**Background**

People who travel light want steady aerial video from an aircraft that lives in a day bag. We need a foldable camera quadcopter for them. It will be sold ready to fly, at 30,000 a year.

**Goals**

- Hover for 0.38 h (23 minutes) on one charge, drawing 63 W.
- Give full thrust of at least 1.8 times the flying weight, for wind.
- Fold by hand, without tools, into a bag pocket of 170 x 160 x 90 mm, blades included.
- Keep the picture steady while the aircraft moves through 30° of roll and 20° of yaw each way. The camera must look from 20° above the horizon to straight down.
- Hold position indoors, without satellites, and see obstacles ahead.
- Let the owner change the battery by hand, and a blade with one small key.

**Constraints**

- Flying mass: 500 g at most, with battery and camera. It carries nothing else.
- Each rotor mount must bear 2.4 N upward.
- The battery gives 11.4 V nominal, to suit our present chargers. The charger's lead will be made to fit the pack.
- Video is stored on a microSD card, 15 x 11 x 1 mm, which the owner can reach from outside.
- Control and picture go by radio at 2.4 and 5.8 GHz.
- Use is in dry weather, from 0 to 35 °C, on grass and hard ground.
- Works cost: 150 euros at most, tooling spread over the first two years.

Processes and suppliers are open.

# The design

I start with the hover, because it sets rotors and battery. At 63 W for 0.38 h I need 23.9 Wh. Three lithium polymer cells of 3.8 V and 2,400 mAh give the required 11.4 V and 27.4 Wh, so the flight uses 87% of the charge. The cells weigh 138 g. I allow 437 g for the whole aircraft, a weight of 4.3 N, or 1.07 N a rotor.

Large rotors save power, since hover power falls with diameter. I choose 140 mm. The motors stand 170 mm apart fore and aft, which leaves 30 mm between the discs; 170 mm rotors would touch. With 100 mm rotors the motors' share would grow by 1.4, the total would reach about 85 W, and the flight would end after 17 minutes.

Each rotor sits directly on an outrunner motor of 1,500 rpm/V, which gives 6.4 mN m an ampere. Hover takes 1.9 A at 9,100 rpm: 12 mN m x 953 rad/s is 11.5 W, plus 2.3 W lost in the winding. Four motors take 55 W and leave under 8 W for the electronics. The motor is rated for 2.8 A, or 17.5 mN m, so hover is well inside it. Full thrust is 2.2 N a rotor at 3.7 A, within the 4.1 A peak.

**Getting four arms past each other**

The front arm reaches 73 mm from hinge to motor and the rear one 72 mm, but the hinges are only 114 mm apart. Folded along the flank on upright hinges, they would run into each other. Laid end to end, with their pods, they need 162 mm between hinges. The body would grow from 151 to about 199 mm, and the pocket is 170. Stacking them level doesn't help either: pod, motor and rotor together are 43 mm tall, and a rear rotor set that much lower would strike the tail, which lies within its 70 mm radius.

So the front hinges stand upright and fold 110° rearward, while the rear ones lean 24° forward and fold 92°. The lean carries each rear pod down by 38 mm, under the front arm. The price is four different arms with four moulds, and rear pods that lie 6 mm below the feet when folded.

The front legs must fold too. A fixed leg would hang 30 mm below its pivot, in the path of the folded rear arm. Each leg turns inward on a 1.5 mm pin, and a sprung shoe on its rounded head holds it at both ends. Down, 16 N on a lever of 2.7 mm gives 43 N mm. The rear feet are part of the belly cover.

**Hinges that must not let go in flight**

The motor's reaction tries to fold each front arm with up to 26 N mm. A plain friction joint would depend on clamp force held in plastic, which creeps. I put a spring and two steel face cams inside each knuckle. The ramps rise 1.3 mm in 22°, so 24 N x 1.3 / 0.384 gives about 80 N mm, three times the motor's reaction. A clip on the cam's post takes the spring's force, so it doesn't push the body and the bridge apart. At the rear, thrust helps: 2.4 N x 68.5 mm x sin 24° presses the arm open with 67 N mm.

The cams are small, hardened and complicated. Cost decides for injection-moulded stainless steel; machining 240,000 cams a year would not fit the price. They need grease, as the ramps are steep enough to lock dry.

The arms are inverted channels with 1.2 mm walls, closed by a cover below, so wires can be laid in. Thrust gives 2.4 x 73 = 175 N mm. A section of about 500 mm⁴ then sees some 2.5 MPa, and the rear knuckle's tongue about 3 MPa. Arms, main body, tail cover and hinge bridge are PA6-GF30, because they carry the hinges. The bridge ties the front hinges together from above. Outer skins that carry little are PC-ABS. At 30,000 a year moulding is the obvious process for all of them, and it asks for even walls, draft and as few slides as possible.

**Blades**

They swing on the hub so that they fold for the bag and fling themselves out. I estimate a pull of 74 N each at 13,000 rpm. On a bare M2 screw that would bend the 1.5 mm core at about 300 MPa. The die-cast hub therefore has 3.6 mm journals, which see about 25 MPa, and the screws only clamp the hub and keep the blades on. One hexagon key of 1.5 mm changes a blade. Thread locker would have to be renewed each time, and a screw refitted dry can work loose and throw its blade. So the screws carry a dry locking patch, for a few cents more, and each spare blade comes with a new one. A used patch holds less, so the old screw must not go back in.

**The camera**

Two axes would save a motor but leave yaw to the airframe, which misses the 20°. I use three direct motors in the order yaw, roll, pitch. The stops allow 25° and 35° each way, and 30° up to 120° down; the controller stays 2° off them. The yaw link and roll yoke are aluminium die castings, with only their seats and pin holes machined, again for cost. Four hollow silicone dampers aim at 50 Hz, a third of the rotors' 152 Hz. The 26 wires run through 2 mm hollow shafts, so they are threaded bare and get their plugs later. That makes the gimbal a unit to replace whole.

**Body, boards and wiring**

The battery stands behind the middle, against the weight of the nose. It lifts out upward when both side buttons are pressed, and six blades connect it. The power board lies under it, close to all four arms. Below that, the video board carries the downward camera, two ultrasonic sensors and the card socket, which ends behind a soft side door. Its processor has a die-cast heat sink and a small blower; dry use lets me leave the vents open and use shielded bearings in the rotor motors. Two brow cameras look ahead. Satellite receiver and flight board lie under the top cover, the compass at the tail, away from the motors. The antennas go in the front legs, whose glass-filled nylon lets radio through.

Each arm's wires loop inside the body, pay out as it folds, and are glued in a grommet that spares the solder joints.

Assembly starts with the main body. The finished arms drop in, then the tail cover and bridge hold them down. Power board, video board and cooler go in from below, then the gimbal, hood, flight board and receiver. Top cover, chin, belly and propellers close it. For service, the arm wires' joints can be reached once the belly cover, cooler and video board are off.

**Check against the brief**

- Hover of 0.38 h at 63 W: to be tested. With every 5 V load on at once, 1.75 A or 8.8 W, the draw would pass 64 W and miss the 63, before iron and controller losses; loads must be shed in hover. 0.38 h would take 24.4 of the 27.4 Wh, and a cold or aged pack may not give that.
- Thrust of 1.8 times the weight: calculated 2.05 in bursts, to be tested. The continuous 2.8 A lifts 1.6 N a rotor, or 1.5 times the weight. Even 1.8 needs 10.2 V at the motors, so the pack's sag and the winding's heat in a burst must be worked out.
- 2.4 N a mount: the arms and tongues see about 3 MPa, of some 100 that damp PA6-GF30 bears; the hinge posts are still to be worked out, and the bonded rear knuckles are to be tested.
- Mass: 437 g allowed, of 500; the pieces' sum isn't shown, so the aircraft must be weighed.
- 11.4 V: met.
- Folded size: met, about 151 x 142 x 77 mm with the blades laid together. Nothing holds them there yet, so a strap or clip must be added, and the folded aircraft can't stand on its feet.
- Folding by hand: met; there is nothing to unscrew, and the cams yield to about 1.4 N at the motor, plus friction.
- Camera angles: met one at a time, with 33° roll, 23° yaw, 28° up and 118° down usable. With 30° of roll and 20° of yaw together, looking 20° up takes 31° of pitch: missed, so the stop in the camera case must move from 30° to 34°. Steadiness is to be tested. I estimate a need of 0.4 mN m; the motors are listed at 3, but their iron suggests only about 1.8 at peak, so the supplier must confirm.
- Indoor hold, obstacle sight, radio and 0 to 35 °C: to be tested.
- Grass and hard ground: to be tested; the downward camera's rim is only 1.4 mm above the ground. Grass and stones will reach it, so longer legs and feet must be drawn.
- Battery and card access: met. A push on the card's edge, just inside the door, lets it spring out. Blade change: met, with one key and the new patched screw that comes with each spare blade.
- Cost: not costed; quotes must show the 150 euros, with tooling spread over 60,000 aircraft, before release. Moulded steel cams, near-net castings and unpowered hinges serve it; four different arms work against it.

design.py (build123d, millimetres) builds the pieces and their assembly, and ends with product, the parts list, where each made piece names the folder of its shop programs. Its other words: bodies: what moves as one, the first standing still; joins: how the copies of a body hold; joints: a tree, each at 0 in the pose drawn; stops: copies that meet at the end of a range; followers: pushed along until they touch; springs: their two ends; cables: drawn only; order: each copy with the way it comes from, and how far; show: about six seconds of the product at work; yearly: how many are made in a year; spec: the ratings, loads, sizes and flows of such a product; drives: what moves each axis; tools: tool points with their payload; balances: it walks, flies, swims or balances. Part 1 of 4:

FILE: design.py
"""Folding camera quadcopter. x runs across, the nose points to -y, the feet stand on z = 0; left is +x."""

import math
from functools import cache

from build123d import *


# ---- Mouldings and their screws
WALL, DRAFT, SEAM = 1.2, 0.7, 0.1
BOSS, PILOT, CLEAR, WELL = 3.8, 1.35, 1.9, 3.6  # for 1.7 thread-forming screws
SMALL_BOSS, SMALL_PILOT, SMALL_CLEAR, SMALL_WELL = 3.2, 1.1, 1.6, 3.0  # for 1.4 thread-forming screws
BOARD_T = 1.0

# ---- Axes
FRONT_HINGE, FRONT_MOTOR, FRONT_FOLD = (23, -51), (88, -85), 110  # each arm folds until it lies on the flank
REAR_HINGE, REAR_MOTOR, REAR_FOLD = (22, 63), (90.5, 85), 92
REAR_LEAN = 24  # the rear hinges lean forward, so that those arms fold in under the front ones
LEG_PIVOT, LEG_FOLD = (2, 30.4), 90  # out from the motor's axis, and up from the floor
ROTOR_D, BLADE_PIVOT, BLADE_FOLD = 140, 5.5, (-136, 139)
YAW_Y, PITCH_Y, GIMBAL_Z = -56, -63, 19.6

# ---- Main body: half plans (x, y, corner radius) at three heights
BELLY_SEAM, CHIN_SEAM, TOP_SEAM = 14, 15.5, 47.5
BODY_FRONT, CHIN_REAR = -45, -26.5
BODY_PLAN = {
    BELLY_SEAM: [(20.1, -48), (24.6, -33, 4), (24.6, -12.7, 1), (22.7, -10.2, 1), (22.7, 24.4, 2), (25, 27.8, 2), (25, 64.5, 4), (0, 65.5, 90)],
    26: [(20.4, -48), (24.9, -33, 4), (24.9, -12.6, 1), (23, -10.1, 1), (23, 24.3, 2), (25.3, 27.7, 2), (25.6, 72.2, 2.5), (0, 73, 90)],
    TOP_SEAM: [(20.7, -48), (25.2, -33, 4), (25.2, -12.5, 1), (23.3, -10, 1), (23.3, 24, 2), (27, 29.5, 2), (26.2, 73.2, 2.5), (0, 74, 90)],
}
SHOULDER, SHOULDER_Z = [(21, -44.8), (28.5, -44.8), (28.5, -16.6, 5), (24.6, -12.8)], 45
LEDGE, LEDGE_Z = [(26, 30), (26.9, 30), (28.6, 42, 10), (28.6, 54.7), (26, 54.7)], 44.5
LOBE = {14.3: [(24, 53), (24.7, 55, 2), (24.7, 61, 2), (24, 63)], 20: [(24, 51), (28.6, 55, 4), (28.6, 66, 4), (24, 68.5)], 29: [(24, 50), (29.5, 54, 4), (29.5, 70.5, 4), (24, 72.5)]}
SILL = 11.1  # the folded rear arm passes above this, measured down from the hinge's middle
SCOOP, SCOOP_Z = [(26.3, 25), (22.5, 54.9)], (17.5, 42.8)  # the hollow in the flank that takes the folded rear arm
REST_RIBS, REST_RIB_Z = [(6, 12.5), (14.5, 21)], 23.4  # along the hollow
VENT_Y, VENT_Z, VENT_HOLES = (-26, -14.5), (22.9, 25.3), 9
DOOR_X, DOOR_Y, DOOR_R, DOOR_NOTCH = (21.5, 22.8), (-6, 14), 1.5, (6.3, 10.3)
CURTAIN_X, CURTAIN_Z = (18.2, 19.3), 16.7  # a wall over the card's socket, so that a card can't fall in
TETHER_Y, TETHER_Z, TETHER_T, DOOR_TRAVEL = -2.7, 19.4, 0.8, 6
WING_Y, WING_Z = (-7.6, 23.4), 30.4
DECK_Z = (21, 22.2)
BULKHEAD_Y, BULKHEAD_TOP = -33.6, 32
BAY_Y = (-16.4, 54.1)  # middles of the battery bay's end walls
BAY_RIBS = (-12.5, 32, 47)
LEAD_WINDOWS = [(-9, 9, -32.7, -30.8), (-3.5, 3.5, 56.4, 59)]  # in the deck
COMPASS, COMPASS_AT = (10, 1.6, 8), (71.2, 38)  # on the tail's wall, far from the motors' magnets and the battery's leads
GROMMETS, GROMMET = [(20.4, -27.6), (9.5, 58.7)], {"bore": 2.7, "hole": 4.5, "outside": 6, "lip": 0.8}  # for the arms' wires
CHIN_SCREW = (22.2, -33.6)
BELLY_SCREWS = [(21.8, -18.5), (21.6, 26.5), (21.8, 59.5)]
BRIDGE_SCREWS = [(18.7, -42.5), (20, -20.8)]
TAIL_SCREW, TAIL_SCREW_Z = (11, 66), 49

# ---- Nose hood: at each y the half widths at the heights HOOD_LEVELS, and the crown
HOOD_LEVELS = (10, 15.5, 23, 33, 42, 47.5)
HOOD = [
    (-77, (21.4, 21.9, 21.9, 22.3, 24.2, 22.3), 52.3),
    (-69, (21.8, 23.2, 24.3, 24.8, 25.6, 23.8), 53.8),
    (-61, (22.6, 25.0, 27.1, 27.7, 27.9, 26.3), 55.2),
    (-53, (23.4, 26.2, 28.3, 28.8, 28.8, 27.9), 56.3),
    (-45, (24.0, 26.9, 28.8, 29.3, 29.3, 28.6), 57.0),
]
HOOD_WALL, HOOD_REAR = 1.4, -45.4
NOSE_Y, NOSE_R = -76.4, 170
HOOD_CHEEK = [(-77, 36), (-74.6, 26, 30), (-71.5, 16.5, 9), (-63, 13, 14), (-44, 12.6)]  # its lower edge, seen from the side
MOUTH_W, MOUTH_TOP = (19.6, 22), 42.6  # half width of the gimbal's opening in front and behind
BROW_EYE, BROW_EYE_D = (19, 43.4), (8, 4.4)
NOSE_EDGE, LINER_T, LINER_SLOT, BROW_NOTCH = 0.9, 1.1, (-56.6, 15.8, 17.2), (11.3, 14)
LINER = [(-78, 0), (-48, 0), (-48, 15.4), (-51, 18.2), (-57.5, 22), (-57.5, 25.5), (-61.5, 25.5), (-61.5, 37.4), (-78, 37.4)]  # the wall round the gimbal, seen from the side
LINER_BACK = [(23, 0), (23, 17.4), (22.1, 22), (21.8, 27), (21.8, 40)]  # its outer face, seen from the front
RELIEF_R, RELIEF_Y = 21.8, (-68, -63)  # a hollow in the left liner, about the roll axis, and where it runs in

# ---- Top cover, battery lid and tail cover: rows of y, half width, knee height, half crown, top
TOP_COVER = [(-77, 22.3, 48.3, 12.5, 52.2), (-69, 23.8, 48.6, 14.5, 53.8), (-61, 26.3, 49.3, 17, 55.2), (-53, 27.9, 50.2, 19, 56.3), (-45, 28.5, 50.8, 20, 57), (-30, 28.5, 51, 20.5, 57.3), (-15, 28.5, 51, 20.5, 57.3)]
BATTERY_LID = [(-17, 23.3, 52.3, 19, 57.3), (24, 23.3, 52.3, 19, 57.3), (29.5, 27, 49.6, 19.5, 57.3), (42, 28.6, 50, 20, 57.1), (56, 28.6, 50, 20, 56.8)]
TAIL_COVER = [(54, 28.6, 50, 20, 56.8), (66, 28.6, 49.4, 19.5, 56), (76, 28.4, 48.8, 18, 53.6)]
LID_Y, TAIL_Y = (-15.8, 54.7), 74
COVER_SCREWS, COVER_SEAT = [(20, -60), (20.5, -25)], 48.7

# ---- Chin and belly cover
UNDERSIDE = 10.7
CHIN_W, CHIN_MOUTH = 26.3, (21.8, -35)
FIN_X, FIN_Y, FIN_Z, FIN_GUSSET = 16.4, (-32.2, -27.4), 4.3, (23.4, 7)  # how far out the gusset runs, and down to where on the fin
POD_PLAN = {4.2: [(13.6, -18.4, 1), (13.6, 55, 2)], 6.6: [(15.9, -19.9, 1), (15.7, 57.5, 2)], 11: [(20, -20.1, 1), (19.6, 63, 2)]}
POD_FLOOR = [(-22, 5.5), (3, 5.5, 8), (8, 4.3, 8), (41, 4.3, 2), (44, 6.8, 2), (66, 6.8)]  # seen from the side
GRILLE_Y, GRILLE_D = -4.5, (12, 18)
SIDE_SLOTS, SIDE_SLOT_Y, SIDE_SLOT_PITCH = 9, -13.4, 4
FRONT_SLOTS, FRONT_SLOT_PITCH, FRONT_SLOT_Z = 10, 2.7, (6.9, 10.2)
FLOW_Y, FLOW_D, FLOW_Z = 16, 9.6, 1.4
SONAR, SONAR_D, SONAR_Z = (5.3, 31.8), 7, 2.7
LAMP_Y, LAMP_D, LAMP_RIM = 49, 8.4, (10.2, 0.6)
FOOT_X, FOOT_ROOT, FOOT_TIP = 13, (46, 56.5), (48.2, 55)

# ---- Arms
POD_D, POD_TOP, POD_PLATE = (17, 16), 47.7, 2
FRONT_ARM = [(21.2, -59.9), (60, -86.4, 8), (85, -91), (86.8, -81.4), (65, -77.4, 8), (24.4, -48.3)]
FRONT_ARM_Z = (26.7, 27.9, 33.4, 40.2)  # underside, seam, crease, top
FRONT_TIE, FRONT_TIE_Z = [(23, -55), (26, -55), (29.8, -64.2), (26.6, -62.1)], 34.8  # from the knuckle to the front wall, over the wires
FRONT_TIP_ANGLE = -10.5
FRONT_ARM_SCREWS = [(33.5, -60.2), (66, -81.4)]
REAR_ARM_Z, REAR_ARM_W, REAR_TIP_ANGLE = (28.5, 30.2, 35.4, 42.2), 9.2, 12
REAR_STRAIGHT, REAR_KINK, REAR_SLANT = 57, 16, 16  # lengths back from the motor, and the slant of the pod's floor
REAR_SIDE_SCREWS = {"root": [(9.6, 33), (8, 38.6)], "tip": [(-12, 33.6), (-12.6, 39)]}  # along the arm, and height
REAR_ARM_SCREW = -50
REAR_STOP, REAR_STOP_PROUD, WIRE_NOTCH_Z = (6.2, 9), 0.15, 36.5  # a pad over the wires' notch stops the open arm on the tail's wall: along the arm, proud of its flank
POD_VENT_D = (7.4, 11)
LEG_FACE, LEG_SEAM, LEG_TOP = 6, 8.3, 33.3  # out from the motor's axis; height
LEG = [(3.8, 0, 1), (5.4, 28, 6), (4.4, LEG_TOP, 1.5)]
GUSSET_W, LEG_PIN, LEG_BORES = 3, (1.5, 8), (1.48, 1.7)  # in bracket and leg; the slotted pin is 1.7 across when free
LEG_FOOT, LEG_HUB = 2.6, (3, 4.7)  # the solid foot's height; the hub's diameter and length
# The leg's detent: a sprung shoe bears on one round corner of the gusset, past centre at either end. 16 N on a lever of 2.7 hold the leg down
# with 43 N mm and bring it back from 68 degrees; 30 N on 1.1 hold it folded
LEG_CAM, LEG_CAM_R, LEG_CAM_RELIEF = (2.7, 1.1), 1, 5  # the corner's centre, inboard of the pivot and above it; its flats fall away by so many degrees
SHOE_U, SHOE_Z = LEG_PIVOT[0] + (LEG_CAM[1] - LEG_CAM[0]) / 2, LEG_PIVOT[1] + LEG_CAM[1] + LEG_CAM_R
SHOE, SHOE_FLOOR, SHOE_LIFT = (6.4, 4.5, 6), 1.6, math.hypot(*LEG_CAM) - LEG_CAM[1]
LEG_SPRING = {"wire": 0.7, "outer": 4.4, "active_coils": 5.5, "free_length": 10.1, "fitted_length": 8.3}
LEG_SLOT, TOWER_W = 5, 7.6
BRACKET_Z, BRACKET_SCREW = (26.4, 29), (1.1, 5.5)
ARM_LAMP, ARM_LENS, FRONT_LAMP = (3.6, 0.8), (1.6, 1.3), (-5.2, 33.6)  # the front ones shine down the leg's slot, the rear ones out of a vent

# ---- Arm hinge, from the knuckle's lower face
KNUCKLE_D, KNUCKLE_H, KNUCKLE_BORE, KNUCKLE_FLOOR = 10.6, 13.5, 7, 12.2
HINGE_POST, HINGE_POST_BORES, HINGE_END_PLAY = 3, (3.12, 3.4), 0.2  # bores: in the knuckle and in the sliding cam
HINGE_TENON, HINGE_TENON_PLAY, HINGE_CLIP_Z = (2.4, 2, 2.9), 0.1, 1.7  # on the post's end: diameter, across its flat, length; where the clip lies on the cap
HINGE_FLANGE_D, HINGE_FLATS, HINGE_FLANGE_T, HINGE_KEY = 9.2, 7.4, 1.4, (4.4, 7.6, 1.6)
CAM_VALLEY, CAM_LIFT = 1.6, 1.3
CAM_LAND, CAM_RAMP, CAM_PRELOAD = 16, 22, 7  # degrees; the valleys lie CAM_PRELOAD past each stop, where 24 N on the ramps give 80 N mm
SLIDER_LIFT = CAM_LIFT * CAM_PRELOAD / CAM_RAMP  # the sliding cam stands so far up its ramp at the stop
SLIDER_Z, SLIDER_T, SLIDER_KEY = CAM_VALLEY + CAM_LIFT + SLIDER_LIFT, 2, (1.6, 8.4)
HINGE_SPRING = {"wire": 0.8, "outer": 6.2, "active_coils": 3.5, "free_length": 10, "fitted_length": KNUCKLE_FLOOR - SLIDER_Z - SLIDER_T}
BRIDGE_Z, BRIDGE_PAD = (41.65, 42.85), 44
HEEL_ANGLE, HEEL_REACH, HEEL_Z = 130, 10, 36.2  # a heel on each front knuckle stops the open arm on the bridge's post

# ---- Rotor motor, from the top of its pod
MOTOR_PCD, MOTOR_WIRE_R = 9, 5
BASE_D, BASE_T, BASE_H = 15.8, 2.2, 9.5
BASE_TUBE, BASE_SHOULDER, BASE_WAIST = 6.46, 6.9, 4.2
STATOR_D, STATOR_Z, STATOR_TEETH, MAGNETS = 14, (3.2, 9.2), 9, 12
BELL_D, BELL_BORE, BELL_Z, BELL_TOP = 18, 16.8, (0.5, 11.5), 13.3
BELL_VENT_D, BELL_VENT_R = 3.5, 5
ROTOR_BEARING, ROTOR_BEARING_Z = (2, 5, 2.5), (0.2, 7)  # MR52ZZ
ROTOR_SEAT = ROTOR_BEARING[1] - 0.01
SHAFT_Z, SHAFT_SEAT, SHAFT_HEAD, SHAFT_CHAMFER, CLIP = (-1.2, 16), 2.02, 2.5, 0.2, (1.5, 4, 0.4)  # DIN 6799 1.5
HUB_D, HUB_H, HUB_POST, BLADE_EYE = 10, 4.2, 5.4, (5.8, 3.7, 2.6)
BLADE_JOURNAL = (3.6, 2.72)  # on the hub, which so takes each blade's pull of 74 N against the other's
BLADE_SCREW = {"head": (5, 1.3), "thread": (2, 9.5), "socket": (1.5, 1)}
# Blade sections: out from the pivot, width, lead, pitch angle, thickness above and below the chord
BLADE = [(1, 5.2, 0, 0, 1.25, 1.25), (7, 7, 0, 10, 1.25, 1), (14, 11.7, 0.3, 21, 1.25, 0.5), (22, 14.6, 0.5, 20, 1.2, 0.35), (32, 14.4, 0.6, 16.5, 1.05, 0.35),
         (43, 12.4, 0.4, 13.5, 0.9, 0.35), (53, 9.8, 0, 11.5, 0.75, 0.35), (60, 7, -0.6, 10.5, 0.65, 0.35), (ROTOR_D / 2 - BLADE_PIVOT, 3.6, -1.2, 10, 0.6, 0.35)]

# ---- Gimbal
RING_D = 15
GIMBAL_MOTOR = {"base": (12.8, 1.6), "rotor": (12, 5.6), "bearings": (0.6, 2.8)}
GIMBAL_BEARING, GIMBAL_CLIP = (3, 6, 2), (2.7, 4.2, 0.3)  # MR63, open; the clip's groove, outside and thickness
STATOR_TAB, ROTOR_PIN, ROTOR_PIN_R = (2.4, 0.9), (1, 0.7), 4.2  # these clock each motor, and carry its torque
SEAT_PLAY, SEAT_STOCK, STATOR_WAIST, IDLER_SEAT = 0.05, 0.3, 12.4, 11  # the castings' seats are milled
GIMBAL_RANGE = {"yaw": (-25, 25), "roll": (-35, 35), "pitch": (-30, 120)}  # from stop to stop
STRAP_W, YAW_PEG, ROLL_STOP_W, PITCH_STOP = 7, (2, 7.8), 4, (4.2, 6, 24)  # the peg's diameter and reach; the stop's radii and degrees
ROTOR_POCKET, STATOR_SEAT = 2.1, 4.4  # depth of the rotor in its link; length of the ring round the stator
PITCH_FACE, IDLER_FACE, ROLL_FACE, YAW_FACE = 10, 13, -46.3, 36.7  # where each turning link ends
YOKE_BAR, YOKE_H, YAW_FLOOR = (-51.3, -48), 11, 1.1
CAMERA, CAMERA_Y, WINDOW = (14, 13), (-74.6, -57.4), (12.6, 10.4)
CRADLE_Z, CRADLE_W, CRADLE_WALL_Y = (37.25, 38.45), 9.5, -36.4
DAMPERS = [(13.5, -68, CRADLE_Z[1]), (16.4, -38.6, 17.8)]  # each from the face that it stands on
DAMPER_BELLY, DAMPER_NECK, DAMPER_HEAD, DAMPER_WALL = (5.6, 3.2), 3, (4.4, 1.2), 0.55

# ---- Boards and what they carry
POWER_Z, POWER_PLAN, POWER_SCREWS = 17, (13, -30, 53), [(9.5, -5), (9.5, 37)]
VIDEO_Z, VIDEO_PLAN, VIDEO_SCREWS = 13.6, (18.8, -22.5, 55), [(15.5, -13), (15.5, 19), (15.5, 48)]
FLIGHT_Z, FLIGHT_PLAN, FLIGHT_SCREWS = 45.6, (16.5, -42.5, -18.5), [(13.5, -39.5), (13.5, -21.5)]
DRIVER_Z, DRIVER_PLAN, DRIVER_SCREWS = 26, (17.6, -30.4, -17.6), [(15, -20.4)]
RECEIVER_Z, RECEIVER_Y, RECEIVER_SCREWS = 45.6, -55, [(9.5, -64), (9.5, -46)]
SINK_Z, SINK_FINS, SINK_PAD = (11, 12.1), 4, 0.5  # the pad is squeezed to 0.4
PROCESSOR, BLOWER, BLOWER_SCREW = (12, 1.1), (20, 4), (9.2, 9.2)
PLUG_Y, PLUG_BLADES, PLUG_PITCH, PLUG_LEAD_IN = -10.3, 6, 2.5, 0.6
LEADS = {"front motor": (11.5, -19.8), "front lamp": (10.2, -28), "rear motor": (6.6, 51.2), "rear lamp": (0.9, 50.8), "power to flight": (0, -29.4), "power to video": (12.4, 14),
         "video supply": (16.2, 35), "camera": (0, -20.4), "brow camera": (8.6, -20.4), "antenna": (16, -20), "blower": (-16.2, 4), "compass": (8, 52.4),
         "flight supply": (0, -31.8), "flight to gimbal": (-7, -24.4), "receiver": (0, -39.6), "gimbal supply": (-6, -20.4), "gimbal harness": (0, -28.2), "cell tab": (13.6, 0)}

# ---- Battery
CELL, CELL_Y, CELL_GUARD = (35, 60, 10), 22, (17, 28, 0.25)  # the guard lies between the cells' ends and the board's parts
TRAY_X, TRAY_Y, TRAY_Z, TRAY_WALL = 18.7, (-15.4, 53.1), (DECK_Z[1], 53), 1.05
PACK_BOARD, PACK_BOARD_Y = (34, 29), PLUG_Y - 2 - BOARD_T  # it stands 1 off the tray's wall, clear of the socket's solder tails
BUTTON, BUTTON_AT, BUTTON_PLAY = (8.4, 6), (6, 39), 0.25
LATCH_TRAVEL, LATCH_LUG_Z, LATCH_WIDE = 1.1, (47.6, 49.6), 12.8
CATCH_X, CATCH_Z, CATCH_DEPTH = 20.95, 28.2, 0.7
HOOK_LEAD, HOOK_TIP_Z = 0.5, 25  # the hook's ramp begins so far inside the catch, more than the battery's side play
WING_RIBS = (-4, 16, 21)
LATCH_SPRING = {"wire": 0.3, "outer": 3, "active_coils": 5, "free_length": 8, "fitted_length": 5}
LATCH_SEAT = 18.9


# ======== Ways to draw
ACROSS, SIDE = Plane.XZ, Plane.YZ  # sketches of (x, z) at -y, and of (y, z) at x


def outline(points, z=0, at=Plane.XY):
    """A closed wire through corners (x, y) or (x, y, radius)."""
    spots, corners, edges = [Vector(*p[:2], z) for p in points], [], []
    for k, (spot, point) in enumerate(zip(spots, points)):
        back, on = spots[k - 1] - spot, spots[(k + 1) % len(spots)] - spot
        if len(point) == 2 or not point[2]:
            corners.append([spot])
            continue
        half = math.radians(back.get_angle(on)) / 2
        reach = min(point[2] / math.tan(half), 0.49 * back.length, 0.49 * on.length)
        back, on = back.normalized(), on.normalized()
        corners.append([spot + back * reach, spot + (back + on).normalized() * reach * (1 - math.sin(half)) / math.cos(half), spot + on * reach])
    for corner, following in zip(corners, corners[1:] + corners[:1]):
        edges += [Edge.make_three_point_arc(*corner)] if len(corner) == 3 else []
        edges.append(Edge.make_line(corner[-1], following[0]))
    return at * Wire(edges)


def inset(points, by):
    """The corners of an outline that lies so far inside the given one."""
    spots, moved = [Vector(*p[:2]) for p in points], []
    sense = math.copysign(1, sum(a.cross(b).Z for a, b in zip(spots, spots[1:] + spots[:1])))
    for k, (spot, point) in enumerate(zip(spots, points)):
        a, b = (spot - spots[k - 1]).normalized(), (spots[(k + 1) % len(spots)] - spot).normalized()
        to = spot + Vector(-a.Y - b.Y, a.X + b.X) * (sense * by / (1 + a.dot(b)))
        radius = max(point[2] - by * sense * math.copysign(1, a.cross(b).Z), 0.3) if len(point) > 2 and point[2] else 0
        moved.append((to.X, to.Y, radius))
    return moved


def flipped(points):
    return [(-p[0], *p[1:]) for p in points]


def whole(half):
    """A half outline with its mirror image."""
    return [*half, *flipped([p for p in half[::-1] if p[0]])]


def paired(points):
    return [q for p in points for q in (p, *flipped([p]))]


def rect(x0, x1, y0, y1, radius=0):
    return [(x0, y0, radius), (x1, y0, radius), (x1, y1, radius), (x0, y1, radius)]


def stack(*levels, at=Plane.XY, ruled=True):
    """A loft through levels (height, corners)."""
    return Solid.make_loft([outline(points, z, at) for z, points in levels], ruled)


def rise(length, angle=DRAFT):
    return abs(length) * math.tan(math.radians(angle))


def prism(points, root, tip, draft=0, at=Plane.XY):
    """An outline drawn from root to tip, narrowing by its draft."""
    if draft:
        return stack((root, points), (tip, inset(points, rise(tip - root, draft))), at=at)
    return Solid.extrude(Face(outline(points, root, at)), at.z_dir * (tip - root))


def rib(x0, x1, y0, y1, root, tip, radius=0):
    return prism(rect(x0, x1, y0, y1, radius), root, tip, DRAFT)


def turned(profile, at=Plane.XY):
    """Corners (r, z) turned about the plane's normal."""
    return at * Solid.revolve(Face(outline(profile, at=Plane.XZ)), 360, Axis.Z)


def post(x, y, root, tip, d, draft=DRAFT, at=Plane.XY):
    """A round boss or core pin, d across at its tip."""
    return turned([(0, root), (d / 2 + rise(tip - root, draft), root), (d / 2, tip), (0, tip)], at.moved(Location()).shift_origin(at.from_local_coords((x, y, 0))))


def pilot(x, y, mouth, floor):
    """The cored hole for a 1.7 screw."""
    return post(x, y, mouth, floor, PILOT - 0.07, 0.6)


def pin(x, y, z0, z1, d, at=Plane.XY):
    return post(x, y, z0, z1, d, 0, at)


def both(*solids):
    """Features of the left side, with those of the right."""
    return [s for solid in solids for s in (solid, solid.mirror(Plane.YZ))]


def common(solid, *others):
    """What the solids have in common."""
    for other in others:
        solid = Compound(solid.intersect(other).solids())
    return solid


def arc_slots(bore, outside, z0, z1, web=1.4):
    """A ring of four curved slots."""
    ring = turned(rect(bore / 2, outside / 2, z0, z1))
    return ring.cut(*[Rot(Z=a) * prism(rect(-outside, outside, -web / 2, web / 2), z0, z1) for a in (45, 135)]).solids()


def heading(origin, angle, z=0):
    """A level frame whose x points along that angle."""
    return Plane(Location((*origin[:2], z), (0, 0, angle)))


def cut(*tools):
    add([solid for tool in tools for solid in tool.solids()], mode=Mode.SUBTRACT)


def join(*features):
    add([solid for feature in features for solid in feature.solids()])


def mirrored(piece):
    with BuildPart() as other:
        add(piece.mirror(Plane.YZ))
    return other.part


# ======== Frames
FLANK = heading(SCOOP[0], math.degrees(math.atan2(SCOOP[1][1] - SCOOP[0][1], SCOOP[1][0] - SCOOP[0][0])))
FRONT_TIP, HEEL = heading(FRONT_MOTOR, FRONT_TIP_ANGLE), heading(FRONT_HINGE, HEEL_ANGLE)
REAR_TIP = heading(REAR_MOTOR, REAR_TIP_ANGLE)
REAR_BEND = REAR_TIP.from_local_coords((-REAR_STRAIGHT, 0, 0))
REAR_ROOT = heading(REAR_HINGE, math.degrees(math.atan2(REAR_BEND.Y - REAR_HINGE[1], REAR_BEND.X - REAR_HINGE[0])))
FRONT_SEAT = Location((*FRONT_HINGE, FRONT_ARM_Z[0]))
REAR_MIDDLE = Location((*REAR_HINGE, (REAR_ARM_Z[0] + REAR_ARM_Z[3]) / 2), (REAR_LEAN, 0, 0))
REAR_SEAT = REAR_MIDDLE * Pos(Z=-KNUCKLE_H / 2)
REAR_AXIS = Plane(REAR_MIDDLE).z_dir
REAR_KNUCKLE = Plane(REAR_SEAT.position, x_dir=REAR_ROOT.x_dir - REAR_AXIS * REAR_ROOT.x_dir.dot(REAR_AXIS), z_dir=REAR_AXIS)
CAM_FOOT, CAP_FOOT = -HINGE_FLANGE_T - HINGE_END_PLAY, KNUCKLE_H + 0.02  # along the hinge: under the cam's flange, under the cap's
CAP_TOP = CAP_FOOT + HINGE_FLANGE_T


# ======== Body
def body_plan(z):
    """The main body's outline at a height."""
    low, middle, high = BODY_PLAN
    a, b = (low, middle) if z <= middle else (middle, high)
    return whole([tuple(u + (v - u) * (z - a) / (b - a) for u, v in zip(p, q)) for p, q in zip(BODY_PLAN[a], BODY_PLAN[b])])


def body_room(wall=WALL, floor=DECK_Z[1]):
    slope = [(x, y - (wall / 3 if y > 60 else 0), r) for x, y, r in inset(body_plan(floor), wall)]
    return stack((floor, slope), *[(z, inset(body_plan(z), wall)) for z in (list(BODY_PLAN)[1] + 0.6, TOP_SEAM + 1)])


def wing_outline(play=0):
    """The battery's side panel, from the side."""
    (front, rear), lean = WING_Y, rise(TOP_SEAM - WING_Z, 1)
    return inset([(front + lean, WING_Z, 3.5), (rear - lean, WING_Z, 3.5), (rear, TOP_SEAM + 2), (front, TOP_SEAM + 2)], -play)


def wing_gap():
    return prism(wing_outline(SEAM), 20, 30, at=SIDE)


def above_sill():
    return prism([(-10, -SILL + 0.2), (20, -SILL - 0.3), (20, 40), (-10, 40)], -40, 40, at=Plane(REAR_MIDDLE * Rot(X=90)))


def tail_slot():
    """Where the rear arm swings; the slot's far end is the open arm's stop."""
    stop = [tuple(REAR_ROOT.from_local_coords((u, REAR_ARM_W / 2, 0)))[:2] for u in (16, 4)]
    front = BAY_Y[1] + WALL / 2 + 0.3
    return common(stack((DECK_Z[0] - 2, [(21, front), (40, front), *stop, (21, 66)]), (TOP_SEAM + 1, inset([(21, front), (40, front), *stop, (21, 66)], -0.27))), above_sill())


def scoop():
    (low, high), rear = SCOOP_Z, SCOOP[1][1] + 0.4
    side = lambda more: [(SCOOP[0][1], low - more), (rear - 7, low - more), (rear, low + 2.7 - more), (rear, high + 2 * more), (SCOOP[0][1], high + 2 * more)]
    return common(stack((SCOOP[1][0] - 0.5, side(0)), (30, side(1.2)), at=SIDE), prism(rect(-5, 35, -15, 0), 10, 50, at=FLANK))


def hinge_key(play=0):
    """The key on a hinge cam or cap, standing on z = 0; its ends slope so that it goes in upright or leaning."""
    wide, long, high = HINGE_KEY
    run = rise(high + play, REAR_LEAN + 1)
    return stack((0, rect(-wide / 2 - play, wide / 2 + play, -long / 2 - play, long / 2 + play)), (high + play, rect(-wide / 2 - play, wide / 2 + play, run - long / 2 - play, long / 2 + play - run)))


def wall_lug(x, y, to, root, tip):
    """A screw boss that grows out of a side wall."""
    return prism([(x - BOSS / 2, y - BOSS / 2, 1.8), (to, y - BOSS / 2), (to, y + BOSS / 2), (x - BOSS / 2, y + BOSS / 2, 1.8)], root, tip, DRAFT)


def side_vent():
    """The perforated strip in the waist."""
    face, (low, high), (front, rear) = 24.5, VENT_Z, VENT_Y
    step = (rear - front - 2) / (VENT_HOLES - 1)
    return [prism(rect(front, rear, low, high, 0.5), face, 27, at=SIDE),
            *[pin(front + 1 + k * step, (low + high) / 2 + 0.5 * (-1) ** k, face - 1.3, face + 1, 1, SIDE) for k in range(VENT_HOLES)]]


def door_corner(play):
    """The door's outline from the side, with its round corner."""
    front, rear = DOOR_Y
    return prism([(front - 1, 0), (rear + play, 0), (rear + play, DECK_Z[0] + min(play, 0), DOOR_R), (front - 1, DECK_Z[0] + min(play, 0))], 0, 30, at=SIDE)


def door_way():
    """The card door's opening; it widens outward, so that the door can't be pushed in."""
    front, rear = DOOR_Y
    way = prism([(20, front + 0.4), (DOOR_X[0] + 0.4, front + 0.4), (DOOR_X[1] + 0.3, front - 0.15), (DOOR_X[1] + 0.3, rear + 0.15), (DOOR_X[0] + 0.4, rear - 0.4), (20, rear - 0.4)], BELLY_SEAM - 1, DECK_Z[0], 0.55)
    return common(way, door_corner(0.2))


def tether_way(to=20):
    reach = TETHER_T / 2 + 0.15
    return prism(rect(TETHER_Y - reach, TETHER_Y + reach, TETHER_Z - 0.15, DECK_Z[0]), CURTAIN_X[0] - 0.1, to, at=SIDE)


def curtain():
    """The door's tether slides through it."""
    return rib(*CURTAIN_X, TETHER_Y - 2, DOOR_Y[1] - 0.5, DECK_Z[0], CURTAIN_Z).cut(tether_way())


def catch_window():
    """Under the battery's catch, for the steel that forms it."""
    return prism(rect(19.4, 21.76, BUTTON_AT[0] - 5, BUTTON_AT[0] + 5), BELLY_SEAM - 1, CATCH_Z, 0.55)


@cache
def make_main_body():
    under, deck = DECK_Z
    (hinge_x, hinge_y), seat_z = FRONT_HINGE, FRONT_ARM_Z[0] + CAM_FOOT
    with BuildPart() as body:
        add(stack(*[(z, body_plan(z)) for z in BODY_PLAN]))
        lobe = stack(*LOBE.items(), ruled=False).cut(above_sill())
        join(*both(prism(SHOULDER, TOP_SEAM, SHOULDER_Z, 2), prism(LEDGE, TOP_SEAM, LEDGE_Z, 2), lobe))
        # Hollow above and below the deck, open toward the nose
        cut(body_room(), prism(inset(body_plan(BELLY_SEAM), WALL), BELLY_SEAM - 1, under, DRAFT))
        cut(prism([(-60, 0), (BODY_FRONT, 0), (BODY_FRONT - 0.3, seat_z), (BODY_FRONT, TOP_SEAM + 1), (-60, TOP_SEAM + 1)], -40, 40, at=SIDE),
            prism(rect(-30, 30, -60, CHIN_REAR), 0, CHIN_SEAM), prism(whole([(16, -50), (12.8, -42, 3), (12.8, BULKHEAD_Y - WALL / 2, 1)]), under - 1, deck + 1))
        join(*both(*[common(prism(rect(2, 30, -5, WALL + 0.25), root, tip, DRAFT, FLANK), body_room(WALL / 2, BELLY_SEAM)) for root, tip in ((under, TOP_SEAM), (under, BELLY_SEAM))]))
        join(*both(rib(19.9, 24.3, BAY_Y[1] - 0.6, BELLY_SCREWS[2][1], under, under - 2.4)))
        cut(*both(wing_gap(), tail_slot(), scoop()), door_way())
        join(*both(*[prism(rect(a, b, -0.5, 0.3), REST_RIB_Z - 0.5, REST_RIB_Z + 0.5, at=FLANK) for a, b in REST_RIBS]))
        cut(*[stack((under - 2.4, rect(a, b, 65.5, 66.2)), (deck + 0.4, rect(a - 0.1, b + 0.1, 65.4, 68.7))) for a, b in ((-17.6, -14.4), (-7.6, 7.6), (14.4, 17.6))])
        # Cross walls and the battery's guides
        inside = body_room(WALL / 2, under)
        walls = [rib(-30, 30, y - 0.85, y + 0.85, deck, top) for y, top in ((BULKHEAD_Y, BULKHEAD_TOP), (BAY_Y[0], TOP_SEAM - 0.3), (BAY_Y[1], TOP_SEAM))]
        guides = both(*[rib(TRAY_X + 0.3, 30, y - 0.8, y + 0.8, deck, 42) for y in BAY_RIBS])
        join(*[common(wall, inside).cut(*both(scoop())) for wall in walls + guides], rib(-23.8, 23.8, BULKHEAD_Y - WALL / 2, BULKHEAD_Y + WALL / 2, under, CHIN_SEAM))
        join(*both(prism(rect(CATCH_X, 22.4, BUTTON_AT[0] - 4.7, BUTTON_AT[0] + 4.7), deck, WING_Z - SEAM)))
        # Seats of the four hinges; a buttress and a knee tie each front one to the deck, the wall and the bridge's post
        cheek = stack((CHIN_SEAM, rect(19.9, 24.9, BODY_FRONT - 1.1, BODY_FRONT - 0.1)), (seat_z, rect(19.6, 27.2, BODY_FRONT - 1.3, BODY_FRONT + 0.1)))
        front_seat = prism([(hinge_x - 3.5, hinge_y - 5.2, 1), (hinge_x + 3.45, hinge_y - 5.2, 1), (hinge_x + 3.45, BODY_FRONT - 0.5), (hinge_x - 3.5, BODY_FRONT - 0.5)], seat_z, under + 0.6, 1)
        buttress = prism([(hinge_x - 3.4, hinge_y - 1.5), (hinge_x - 2, hinge_y - 1.5), (hinge_x - 2, BRIDGE_SCREWS[0][1]), (15.6, BRIDGE_SCREWS[0][1] + 0.6, 1), (15.6, BODY_FRONT - 0.6, 2)], under, seat_z, 1)
        knee = common(prism([(hinge_y - 3.5, under + 0.7), (BODY_FRONT + 2.5, under + 0.7), (BODY_FRONT + 2.5, CHIN_SEAM + 0.4), (BODY_FRONT - 1.2, CHIN_SEAM + 0.4)], 15, 25, at=SIDE), rib(hinge_x - 3.4, hinge_x - 1.6, -60, -40, deck, CHIN_SEAM))
        foot = (REAR_SEAT * Pos(Z=CAM_FOOT)).position
        rear_seat = common(rib(foot.X - 3.6, foot.X + 3.6, foot.Y - 4.7, foot.Y + 4.9, deck, 32, 2.2), prism(rect(-9, 9, -9, 9), CAM_FOOT, -15, at=Plane(REAR_SEAT)), body_room(0.15, under))
        join(*both(cheek, front_seat, buttress, knee, rear_seat))
        cut(*both(*[seat * Pos(Z=CAM_FOOT) * Rot(X=180) * hinge_key(0.05) for seat in (FRONT_SEAT, REAR_SEAT)]))
        # Screw bosses
        join(*both(wall_lug(*CHIN_SCREW, 23.7, under, CHIN_SEAM), *[wall_lug(x, y, 23.9 if abs(y - 26) > 5 else 23.1, under, BELLY_SEAM) for x, y in BELLY_SCREWS]))
        join(*both(*[post(x, y, deck, BRIDGE_Z[0], BOSS - 0.3) for x, y in BRIDGE_SCREWS], post(*TAIL_SCREW, deck, TAIL_SCREW_Z - WALL, BOSS - 0.3), post(*DRIVER_SCREWS[0], deck, DRIVER_Z, BOSS),
                   *[post(x, y, under, POWER_Z + BOARD_T, BOSS) for x, y in POWER_SCREWS], *[post(x, y, under, VIDEO_Z + BOARD_T, BOSS) for x, y in VIDEO_SCREWS]))
        join(*both(common(rib(BRIDGE_SCREWS[0][0], 23, BRIDGE_SCREWS[0][1] - 1.4, BRIDGE_SCREWS[0][1] + 1.4, deck, BRIDGE_Z[0]), inside),
                   prism(inset(rect(7.9, HEEL_REACH - 0.2, -2, 0), -rise(HEEL_Z - deck)), deck, BRIDGE_Z[0], DRAFT, HEEL)))
        # Webs brace the tail's posts, which hold the rear hinges through the tail cover
        tail_x, tail_y = TAIL_SCREW
        join(rib(-tail_x, tail_x, tail_y - 2.4, tail_y - 0.7, deck, TOP_SEAM - 1), *both(common(rib(tail_x - 0.85, tail_x + 0.85, tail_y, 80, deck, TOP_SEAM - 1), inside)))
        # Stepped ribs seat the compass
        (_, thick, high), (face, foot) = COMPASS, COMPASS_AT
        join(*both(*[common(rib(2.8, 4.3, y - rise(foot - deck), 80, deck, top), inside) for y, top in ((face + 0.02, foot + high), (face - thick, foot))]), curtain())
        cut(*both(*[pilot(x, y, BELLY_SEAM, under - 0.5) for x, y in (CHIN_SCREW, *BELLY_SCREWS, *VIDEO_SCREWS)], *[pilot(x, y, POWER_Z, deck) for x, y in POWER_SCREWS],
                  *[pilot(x, y, top, max(top - 4.6, deck - 0.4)) for (x, y), top in ((BRIDGE_SCREWS[0], BRIDGE_Z[0]), (BRIDGE_SCREWS[1], BRIDGE_Z[0]), (TAIL_SCREW, TAIL_SCREW_Z - WALL), (DRIVER_SCREWS[0], DRIVER_Z))]))
        # Ways through the deck and the waist
        cut(*both(*[pin(x, y, under - 0.1, deck + 0.1, GROMMET["hole"]) for x, y in GROMMETS], pin(*DAMPERS[1][:2], under, deck, DAMPER_NECK), catch_window(), *side_vent()),
            *[prism(rect(*window, 0.8), under - 0.1, deck + 0.1) for window in (*LEAD_WINDOWS, (-9, 9, PLUG_Y - 2.4, PLUG_Y + 2.4))])
        cut(*both(rib(17, 23, BULKHEAD_Y - 1, BULKHEAD_Y + 1, BULKHEAD_TOP + 1, DRIVER_Z + 1)))
    return body.part


def hood_skin(wall=0):
    """The nose as one smooth solid, or the room inside it."""
    sections = []
    for y, widths, top in HOOD:
        crown = [(widths[-1] * 0.8, TOP_SEAM + (top - TOP_SEAM) * 0.48), (widths[-1] * 0.45, top - 0.8), (0, top)]
        flank = [(widths[0] - 0.5, 4), *zip(widths, HOOD_LEVELS), *crown]
        spots = [Vector(x, y, z) for x, z, _ in inset(whole(flank), wall * (1.1 if -72 < y < -58 else 1))]
        sections.append(Wire([Edge.make_spline(spots, parameters=[0, 6, 12, 19, 29, 38, 44, 49, 57, 68, 79, 87, 92, 98, 107, 117, 124, 130, 136]), Edge.make_line(spots[-1], spots[0])]))
    return Solid.make_loft(sections)


def behind_nose(by=0):
    """All that lies behind the nose's curved face."""
    return turned([(0, 0), (NOSE_R - by, 0), (NOSE_R - by, 70), (0, 70)], Plane((0, NOSE_Y + NOSE_R, 0), x_dir=(0, 1, 0), z_dir=(0, 0, 1)))


def above_cheek(by=0):
    return prism(inset([*HOOD_CHEEK, (-40, HOOD_CHEEK[-1][1] - 0.1), (-40, 60), (-77, 60)], by), -40, 40, at=SIDE)


def hood_mouth():
    """The gimbal's opening."""
    shapes = [whole([(w, 0), (w, MOUTH_TOP - 2.2 + lift, 7), (0, MOUTH_TOP + 0.4 + lift, 70)]) for w, lift in zip(MOUTH_W, (0, 1))]
    return stack((-HOOD[0][0] + 1, shapes[0]), (-HOOD[-1][0] - 1, shapes[1]), at=ACROSS)


def hood_liner():
    """Its outer face narrows toward the rear, where the core leaves."""
    return common(prism(whole(LINER_BACK), -HOOD[0][0] + 1, -HOOD[-1][0] - 1, DRAFT, ACROSS), prism(LINER, -40, 40, at=SIDE))


def liner_relief():
    """Room for the pitch motor's cap at full yaw, and the wall behind it."""
    (begin, full), left = RELIEF_Y, prism(rect(0, 30, -80, -40), 0, 45)
    axis = Plane((0, 0, GIMBAL_Z), x_dir=(-1, 0, 0), z_dir=(0, 1, 0))
    back, taper = RELIEF_R + LINER_T, rise(HOOD_REAR - full)
    hollow = turned([(0, begin), (MOUTH_W[0], begin), (RELIEF_R, full), (RELIEF_R + taper, HOOD_REAR), (0, HOOD_REAR)], axis)
    wall = turned([(0, NOSE_Y), (back + rise(full - NOSE_Y), NOSE_Y), (back - taper, HOOD_REAR), (0, HOOD_REAR)], axis)
    return common(hollow, left), common(wall, prism(LINER, 0, 40, at=SIDE))


def arm_window():
    """The front arm's window; it clears the open arm."""
    (x0, y0), (x1, y1) = FRONT_ARM[0], FRONT_ARM[1][:2]
    edge = [(x, y0 + (y1 - y0) * (x - x0) / (x1 - x0) - 0.35) for x in (22, 34)]
    low, high = FRONT_ARM_Z[0] - 0.2, FRONT_ARM_Z[3] + 0.2
    return common(prism([*edge, (34, -40), (22, -40)], 20, 45), prism([(-70, low + 0.06), (-40, low - 0.25), (-40, high + 0.25), (-70, high - 0.06)], 20, 40, at=SIDE))


def above_hood():
    """Where the top cover lies, behind the brow."""
    return turned([(0, TOP_SEAM), (NOSE_R - HOOD_WALL - 0.2, TOP_SEAM), (NOSE_R - HOOD_WALL, 60), (0, 60)], Plane((0, NOSE_Y + NOSE_R, 0), x_dir=(0, 1, 0), z_dir=(0, 0, 1)))


EYE = Plane((BROW_EYE[0], NOSE_Y, BROW_EYE[1]), x_dir=(1, 0, 0), z_dir=(0, 1, 0))
EYE_DEPTH = 3.6


@cache
def make_nose_hood():
    (mouth, bore), (relief, relief_wall) = BROW_EYE_D, liner_relief()
    with BuildPart() as hood:
        add(common(hood_skin(), behind_nose()))
        fillet(hood.faces().sort_by(Axis.Y)[0].edges().filter_by(lambda edge: edge.center().Z > 10), NOSE_EDGE)
        add(above_cheek(), mode=Mode.INTERSECT)
        # The skin turns in at the cheeks' lower edges, and goes up again as the liner
        cut(common(hood_skin(HOOD_WALL), behind_nose(HOOD_WALL), above_cheek(LINER_T)).cut(hood_liner(), relief_wall))
        # Shelves for the top cover's screws, and the sockets of the two brow cameras
        within = common(hood_skin(HOOD_WALL / 2), behind_nose(HOOD_WALL / 2))
        shelf = stack((-NOSE_Y, rect(16.6, 30, TOP_SEAM - 1.5, TOP_SEAM + 1)), (-COVER_SCREWS[0][1] - 3, rect(16.9, 30, TOP_SEAM - 1.2, TOP_SEAM + 1)), at=ACROSS)
        socket = turned([(0, 0), (mouth / 2 + 1.2, 0), (bore / 2 + 1.6, EYE_DEPTH + 0.6), (bore / 2 + 1.5, EYE_DEPTH + 3), (0, EYE_DEPTH + 3)], EYE)
        join(*both(common(shelf, within), common(socket, within)))
        cut(hood_mouth(), *both(prism(rect(LINER_SLOT[0], -46, *LINER_SLOT[1:]), 20, 23.1, at=SIDE), prism(rect(*BROW_NOTCH, 40, MOUTH_TOP - 0.4), -NOSE_Y - 1.1, 70, at=ACROSS)))
        cut(above_hood(), prism(rect(-40, 40, HOOD_REAR, 0), 0, 60), relief)
        cut(*both(arm_window(), pin(*COVER_SCREWS[0], TOP_SEAM - 2, TOP_SEAM, CLEAR)))
        cut(*both(turned([(0, 0), (mouth / 2 + 0.7, 0), (bore / 2, EYE_DEPTH), (bore / 2, EYE_DEPTH + 0.6), (bore / 2 + 0.35, EYE_DEPTH + 0.6), (bore / 2 + 0.4, EYE_DEPTH + 4), (0, EYE_DEPTH + 4)], EYE)))
    return hood.part


def canopy(rows, wall=0, smooth=False):
    """A stretch of the crowned top, or the room under it."""
    sections = [(-y, inset(whole([(w + 0.15, 41), (w - 0.1, knee, 2), (crown, top - 1, 5), (0, top + 0.2, 90)]), wall)) for y, w, knee, crown, top in rows]
    return stack(*sections, at=ACROSS, ruled=not smooth)


def top_cover_solid(wall=0):
    ends = prism(whole([(40, -90), (40, -25.3), (24.5, LID_Y[0] - SEAM)]), TOP_SEAM, 60, 1.5) if not wall else prism(inset(whole([(40, -90), (40, -25.3), (24.5, LID_Y[0] - SEAM)]), wall), TOP_SEAM - 1, 60, 1.5)
    return common(canopy(TOP_COVER, wall, True), ends)


def screw_well(x, y, seat, top=60):
    """The room for a screw's head, and the hole below it."""
    return [post(x, y, top, seat, WELL), pin(x, y, seat - 4, seat + 1, CLEAR)]


@cache
def make_top_cover():
    with BuildPart() as cover:
        add(top_cover_solid())
        cut(top_cover_solid(WALL))
        within = top_cover_solid(WALL / 2)
        join(*both(*[common(post(x, y, 58, TOP_SEAM, WELL + 2), within) for x, y in COVER_SCREWS]))
        cut(*both(*[tool for x, y in COVER_SCREWS for tool in screw_well(x, y, COVER_SEAT)]))
        add(behind_nose(HOOD_WALL + 0.3), mode=Mode.INTERSECT)
    return cover.part


def tail_cover_solid(wall=0):
    plan = whole([(29.5, LID_Y[1] + SEAM), (28.9, TAIL_Y - 0.7, 6), (0, TAIL_Y + 0.2, 90)])
    return common(canopy(TAIL_COVER, wall), prism(inset(plan, wall), LEDGE_Z - bool(wall), 60, 1.5))

@cache
def make_tail_cover():
    foot = (REAR_SEAT * Pos(Z=CAP_TOP)).position
    with BuildPart() as cover:
        add(tail_cover_solid())
        cut(tail_cover_solid(WALL), prism(rect(-26.6, 26.6, 50, 80), 40, TOP_SEAM))
        within = tail_cover_solid(WALL / 2)
        # Sockets for the hinge caps, cored out from below
        socket = rib(foot.X - 3.5, foot.X + 3.5, LID_Y[1] + 0.5, foot.Y + 4.8, 58, 38, 0.5).cut(prism(rect(-12, 12, -12, 12), CAP_TOP, 0, at=Plane(REAR_SEAT)))
        join(*both(common(socket, canopy(TAIL_COVER, WALL / 2)), common(post(*TAIL_SCREW, 58, TAIL_SCREW_Z - WALL, WELL + 2), within)))
        cut(*both(REAR_SEAT * Pos(Z=CAP_TOP) * hinge_key(0.05), rib(foot.X - 1.9, foot.X + 1.9, foot.Y - 2.6, foot.Y + 1.6, 40, 51), *screw_well(*TAIL_SCREW, TAIL_SCREW_Z)))
    return cover.part


@cache
def make_chin():
    plan = rect(-CHIN_W, CHIN_W, BODY_FRONT - 0.3, CHIN_REAR - SEAM)
    sides = lambda w: rect(-w, w, BODY_FRONT - 0.2, CHIN_REAR - 0.2)
    with BuildPart() as chin:
        add(stack((UNDERSIDE, sides(CHIN_W - 3.6)), (UNDERSIDE + 1.2, sides(CHIN_W - 2)), (UNDERSIDE + 3.2, sides(CHIN_W - 0.5)), (CHIN_SEAM, plan)))
        cut(prism([(-47, 13), (CHIN_MOUTH[1], UNDERSIDE), (CHIN_MOUTH[1], 0), (-47, 0)], -30, 30, at=SIDE),
            rib(-CHIN_MOUTH[0] - 0.2, CHIN_MOUTH[0] + 0.2, -60, CHIN_MOUTH[1], UNDERSIDE - 1, CHIN_SEAM + 1, 4),
            rib(-19.5, 19.5, CHIN_MOUTH[1] + WALL + 0.1, CHIN_REAR - WALL - 0.2, CHIN_SEAM + 1, UNDERSIDE + WALL, 1),
            prism([(CHIN_MOUTH[1] - 0.5, UNDERSIDE + 1.3), (CHIN_MOUTH[1] + 1, UNDERSIDE + 0.4), (FIN_Y[0], UNDERSIDE + 0.4), (FIN_Y[0], 0), (CHIN_MOUTH[1] - 0.5, 0)], 1 - FIN_X, FIN_X - 1, at=SIDE))
        # A gusset, cored from above, runs from each fin up to the flank
        gusset = [(FIN_X, UNDERSIDE + 0.7), (FIN_X, FIN_GUSSET[1]), (FIN_GUSSET[0], UNDERSIDE + 0.7)]
        join(*both(common(prism(gusset, 20, 40, at=ACROSS), rib(10, 30, FIN_Y[0] + 0.7, FIN_Y[1], UNDERSIDE + 1, 0))))
        cut(*both(rib(FIN_X + 0.4, 19.4, FIN_Y[0] + 1.8, FIN_Y[1] - 1.1, UNDERSIDE + 2, UNDERSIDE - 0.9)))
        join(*both(prism([(FIN_Y[0], UNDERSIDE + 0.3), (FIN_Y[0] + 0.2, FIN_Z, 1.2), (FIN_Y[1] - 0.2, FIN_Z, 1.2), (FIN_Y[1], UNDERSIDE + 0.3)], FIN_X - 1, FIN_X + 1, at=SIDE)
                   & rib(FIN_X - 0.85, FIN_X + 0.85, -40, -20, UNDERSIDE + 1, 0)))
        cut(*both(post(*CHIN_SCREW, 8, CHIN_SEAM - WALL, WELL), pin(*CHIN_SCREW, UNDERSIDE, CHIN_SEAM, CLEAR)))
    return chin.part


def belly_solid(wall=0):
    """The belly cover's outside, or the room in it."""
    plan = body_plan(BELLY_SEAM)
    pan = stack((UNDERSIDE + wall, inset(plan, 2 + wall * 0.4)), (UNDERSIDE + 0.6 + wall * 0.7, inset(plan, 0.8 + wall * 0.75)), (UNDERSIDE + 1.9 + wall * 0.3, inset(plan, 0.1 + wall)), (BELLY_SEAM + bool(wall), inset(plan, wall)))
    sides = [(z + wall * 0.7, [(x - wall * 0.7, y - math.copysign(wall, y), r) for x, y, r in half]) for z, half in POD_PLAN.items()]
    pod = stack(*[(z, whole(half)) for z, half in sides], (sides[-1][0] + 0.6, inset(whole(sides[-1][1]), -0.05)))
    floor = prism([*[(y, z + wall, *r) for y, z, *r in POD_FLOOR], (66, 20), (-22, 20)], -30, 30, at=SIDE)
    return common(pan, prism(rect(-30, 30, CHIN_REAR + wall, 80), 16, 9, 1)).fuse(common(pod, floor))


def front_slots():
    return [prism(rect(x - 0.8, x + 0.8, *FRONT_SLOT_Z, 0.3), 17.9, 21, at=ACROSS) for x in [(k - (FRONT_SLOTS - 1) / 2) * FRONT_SLOT_PITCH for k in range(FRONT_SLOTS)]]


def side_slots():
    return both(*[rib(16, 19.8, y - 1.2, y + 1.2, 6, 13, 0.3) for y in [SIDE_SLOT_Y + k * SIDE_SLOT_PITCH for k in range(SIDE_SLOTS)]])


@cache
def make_belly_cover():
    floor, (sonar_x, sonar_y) = POD_FLOOR[2][1], SONAR
    with BuildPart() as belly:
        add(belly_solid())
        # Sensor turrets, the lamp's rim and the two rear feet
        plateau = rect(-sonar_x - 5.2, sonar_x + 5.2, sonar_y - 5.2, sonar_y + 5.2, 5)
        join(turned([(0, FLOW_Z), (FLOW_D / 2, FLOW_Z, 0.5), (FLOW_D / 2 + 0.2, floor - 0.2), (FLOW_D / 2 + 1, floor + 0.4), (0, floor + 0.4)], heading((0, FLOW_Y), 0)),
             stack((SONAR_Z, plateau), (SONAR_Z + 0.5, inset(plateau, -0.6)), (floor + 0.2, inset(plateau, -1.3))), post(0, LAMP_Y, POD_FLOOR[-1][1] + 0.2, POD_FLOOR[-1][1] - LAMP_RIM[1], LAMP_RIM[0], 35),
             *both(stack((0, rect(FOOT_X - 1.1, FOOT_X + 1.1, *FOOT_TIP, 0.5)), (7.4, rect(FOOT_X - 1.6, FOOT_X + 1.6, *FOOT_ROOT, 0.5)))))
        cut(belly_solid(WALL))
        within = belly_solid(WALL / 2)
        join(*both(*[common(post(x, y, UNDERSIDE, BELLY_SEAM, WELL + 1.9), within) for x, y in BELLY_SCREWS]))
        cut(*both(*[tool for x, y in BELLY_SCREWS for tool in (post(x, y, 9, BELLY_SEAM - WALL, WELL), pin(x, y, UNDERSIDE, BELLY_SEAM, CLEAR))]))
        # Vents and sensor ports
        cut(*[Pos(Y=GRILLE_Y) * slot for slot in arc_slots(*GRILLE_D, 3, 8)], *front_slots(), *side_slots())
        cut(post(0, FLOW_Y, 7, 0, FLOW_D - 2.3), *both(post(sonar_x, sonar_y, 7, 1, SONAR_D + 0.3)), pin(0, LAMP_Y, 5, 9, LAMP_D))
    return belly.part


@cache
def make_card_door():
    """Soft plug over the memory card's slot. A nail hooks behind the lip of its notch, and it stays on its tether."""
    (front, rear), (back, face), top = DOOR_Y, DOOR_X, DECK_Z[0] - 0.05
    end = [(back, 1.7), (back - 1.1, 1.7), (back - 1.1, 0.8), (back - 0.5, 0), (back - 0.2, 0), (back - 0.2, 0.5), (back + 0.4, 0.5), (face, 0.1)]  # a barb snaps behind the wall
    plan, (near, far), head = [*[(x, front + y) for x, y in end], *[(x, rear - y) for x, y in end[::-1]]], DOOR_NOTCH, CURTAIN_X[0] - DOOR_TRAVEL
    tether = whole([(TETHER_T / 2, back + 0.3), (TETHER_T / 2, head), (1.1, head), (0.3, head - 1.2)])
    with BuildPart() as door:
        add(common(stack((BELLY_SEAM, inset(plan, rise(TETHER_Z - BELLY_SEAM, 0.55))), (TETHER_Z, plan), (top, inset(plan, 0.02))), door_corner(-0.05)))
        join(prism([(x, TETHER_Y + y) for y, x in tether], TETHER_Z, top), prism(rect(back - 0.9, back + 0.3, near - 0.7, far + 0.7, 0.4), top - 2.9, top))
        cut(prism(rect(back - 0.3, face - 0.55, near, far, 0.3), top - 2.2, top), prism(rect(near, far, top - 0.9, top + 1, 0.4), back, 24, at=SIDE))
    return door.part


@cache
def make_hinge_bridge():
    """Holds the front hinges from above, and carries the gimbal, the receiver and the flight board."""
    (low, high), (hinge_x, hinge_y) = BRIDGE_Z, FRONT_HINGE
    ear_x, ear_y, _ = DAMPERS[0]
    plan = whole([(0, NOSE_Y + 1.8, 60), (ear_x + 1.3, NOSE_Y + 2.6, 1), (ear_x + 1.9, ear_y + 0.5), (ear_x + 4, ear_y + 4), (23, -63, 2), (26.5, -55, 2), (26.5, -45.7), (20, -45.7), (20, -44.8), (23.3, -33, 2), (23.3, -17.4, 1)])
    with BuildPart() as bridge:
        extrude(Face(outline(plan, low)), high - low, dir=(0, 0, 1))
        join(*both(rib(hinge_x - 3.4, hinge_x + 3.4, hinge_y - 4.6, hinge_y + 5.1, high, low + HINGE_KEY[2] + WALL, 1), rib(15.4, 16.6, -63, -26, high, high + 2)), rib(-20, 20, -51.6, -50.4, high, high + 2))
        # The plate is doubled from each hinge to its screw
        join(*both(prism([(16, hinge_y), (19.9, hinge_y), (19.9, -44.8), (20.85, -41), (19.6, -38.5, 1), (16, -38.5)], high, BRIDGE_PAD, 1)))
        join(*both(*[post(x, y, high, FLIGHT_Z, BOSS) for x, y in FLIGHT_SCREWS], *[post(x, y, high, RECEIVER_Z, SMALL_BOSS) for x, y in RECEIVER_SCREWS],
                   post(*BRIDGE_SCREWS[1], high, BRIDGE_PAD, BOSS + 0.4), post(*COVER_SCREWS[0], high, TOP_SEAM - 1.3, BOSS), post(*COVER_SCREWS[1], high, TOP_SEAM, BOSS)))
        cut(*both(FRONT_SEAT * Pos(Z=CAP_TOP) * hinge_key(0.05), pin(ear_x, ear_y, low, high, DAMPER_NECK), *[tool for x, y in BRIDGE_SCREWS for tool in (pin(x, y, low, BRIDGE_PAD, CLEAR), post(x, y, 46, BRIDGE_PAD, WELL))],
                  *[pin(x, y, low, 50, PILOT) for x, y in FLIGHT_SCREWS + COVER_SCREWS], *[pin(x, y, low, 50, SMALL_PILOT) for x, y in RECEIVER_SCREWS],
                  prism(rect(17.2, 21.6, -35, -28.2, 1), low, high)),
            prism(rect(-10, 10, -41, -21, 3), low, high), prism(rect(-6.5, 6.5, -63, -53.5, 2), low, high))
    return bridge.part


# ======== Arm hinge
def sector(inner, outer, degrees):
    """A wedge about the x axis, whose sides meet the origin."""
    corner = lambda radius, way: (radius * math.cos(math.radians(degrees / 2)), way * radius * math.sin(math.radians(degrees / 2)))
    return [corner(inner, -1), corner(outer, -1), corner(outer, 1), corner(inner, 1)]


def cam_ridges():
    """The two ridges that the cams share, with their lands on z = 0; the flanks are helical, so that they bear over their whole width."""
    more = 1.1
    ridge = stack((0, sector(1.2, 5, CAM_LAND)), (CAM_LIFT * more, sector(1.2, 5, CAM_LAND + 2 * CAM_RAMP * more)))
    return [ridge, Rot(Z=180) * ridge]


def hinge_flange(z):
    return common(pin(0, 0, z, z + HINGE_FLANGE_T, HINGE_FLANGE_D), prism(rect(-HINGE_FLATS / 2, HINGE_FLATS / 2, -6, 6), z, z + HINGE_FLANGE_T))


def hinge_tenon(z0, z1, play=0, lead=0.2):
    d, across, _ = HINGE_TENON
    radius = (d + play) / 2
    return turned([(0, z0), (radius, z0), (radius, z1 - lead), (radius - lead, z1), (0, z1)]).cut(prism(rect(-d, d, across + play / 2 - d / 2, d), z0, z1))


HINGE_GROOVE = (CAP_FOOT + HINGE_CLIP_Z - 0.05, CAP_FOOT + HINGE_CLIP_Z + CLIP[2])


def face_cam(fold):
    """One valley pulls the arm open, the other shut. A clip keeps the cap on the post's tenon, so the spring's force stays within the steel."""
    journal, valley = KNUCKLE_BORE / 2 - 0.05, fold / 2 + CAM_PRELOAD
    with BuildPart() as cam:
        join(hinge_flange(CAM_FOOT), pin(0, 0, -HINGE_END_PLAY, CAM_VALLEY + CAM_LIFT, 2 * journal))
        add(Pos(Z=CAM_FOOT) * Rot(X=180) * hinge_key())
        cut(*[Pos(Z=CAM_VALLEY) * Rot(Z=way * valley) * ridge for way in (1, -1) for ridge in cam_ridges()], *[Rot(Z=a) * prism(sector(1.2, 5, 180 - 2 * valley), CAM_VALLEY, 5) for a in (90, 270)])
        join(post(0, 0, 0, CAP_FOOT - 0.1, HINGE_POST, 0.55), hinge_tenon(CAP_FOOT - 0.1, CAP_FOOT + HINGE_TENON[2]))
        cut(post(0, 0, CAM_FOOT - HINGE_KEY[2], 0.2, 2.2), turned(rect(CLIP[0] / 2, HINGE_POST, *HINGE_GROOVE)))
    return cam.part


@cache
def make_front_cam():
    return face_cam(FRONT_FOLD)


@cache
def make_rear_cam():
    return face_cam(REAR_FOLD)


@cache
def make_sliding_cam():
    radius = KNUCKLE_BORE / 2 - 0.1
    with BuildPart() as cam:
        join(pin(0, 0, 0, SLIDER_T, 2 * radius), prism(rect(-SLIDER_KEY[1] / 2, SLIDER_KEY[1] / 2, -SLIDER_KEY[0] / 2, SLIDER_KEY[0] / 2, 0.3), 0, SLIDER_T))
        join(*[common(Pos(Z=-CAM_LIFT) * ridge, pin(0, 0, -2, 1, 2 * radius)) for ridge in cam_ridges()])
        Cylinder(HINGE_POST_BORES[1] / 2, 8, mode=Mode.SUBTRACT)
    return cam.part


@cache
def make_hinge_cap():
    with BuildPart() as cap:
        join(hinge_flange(0))
        add(Pos(Z=HINGE_FLANGE_T) * hinge_key())
        cut(hinge_tenon(0, 4, HINGE_TENON_PLAY), prism(rect(-5, 5, -CLIP[1] / 2 - 0.15, CLIP[1] / 2 + 0.15), HINGE_CLIP_Z, 4))
    return cap.part
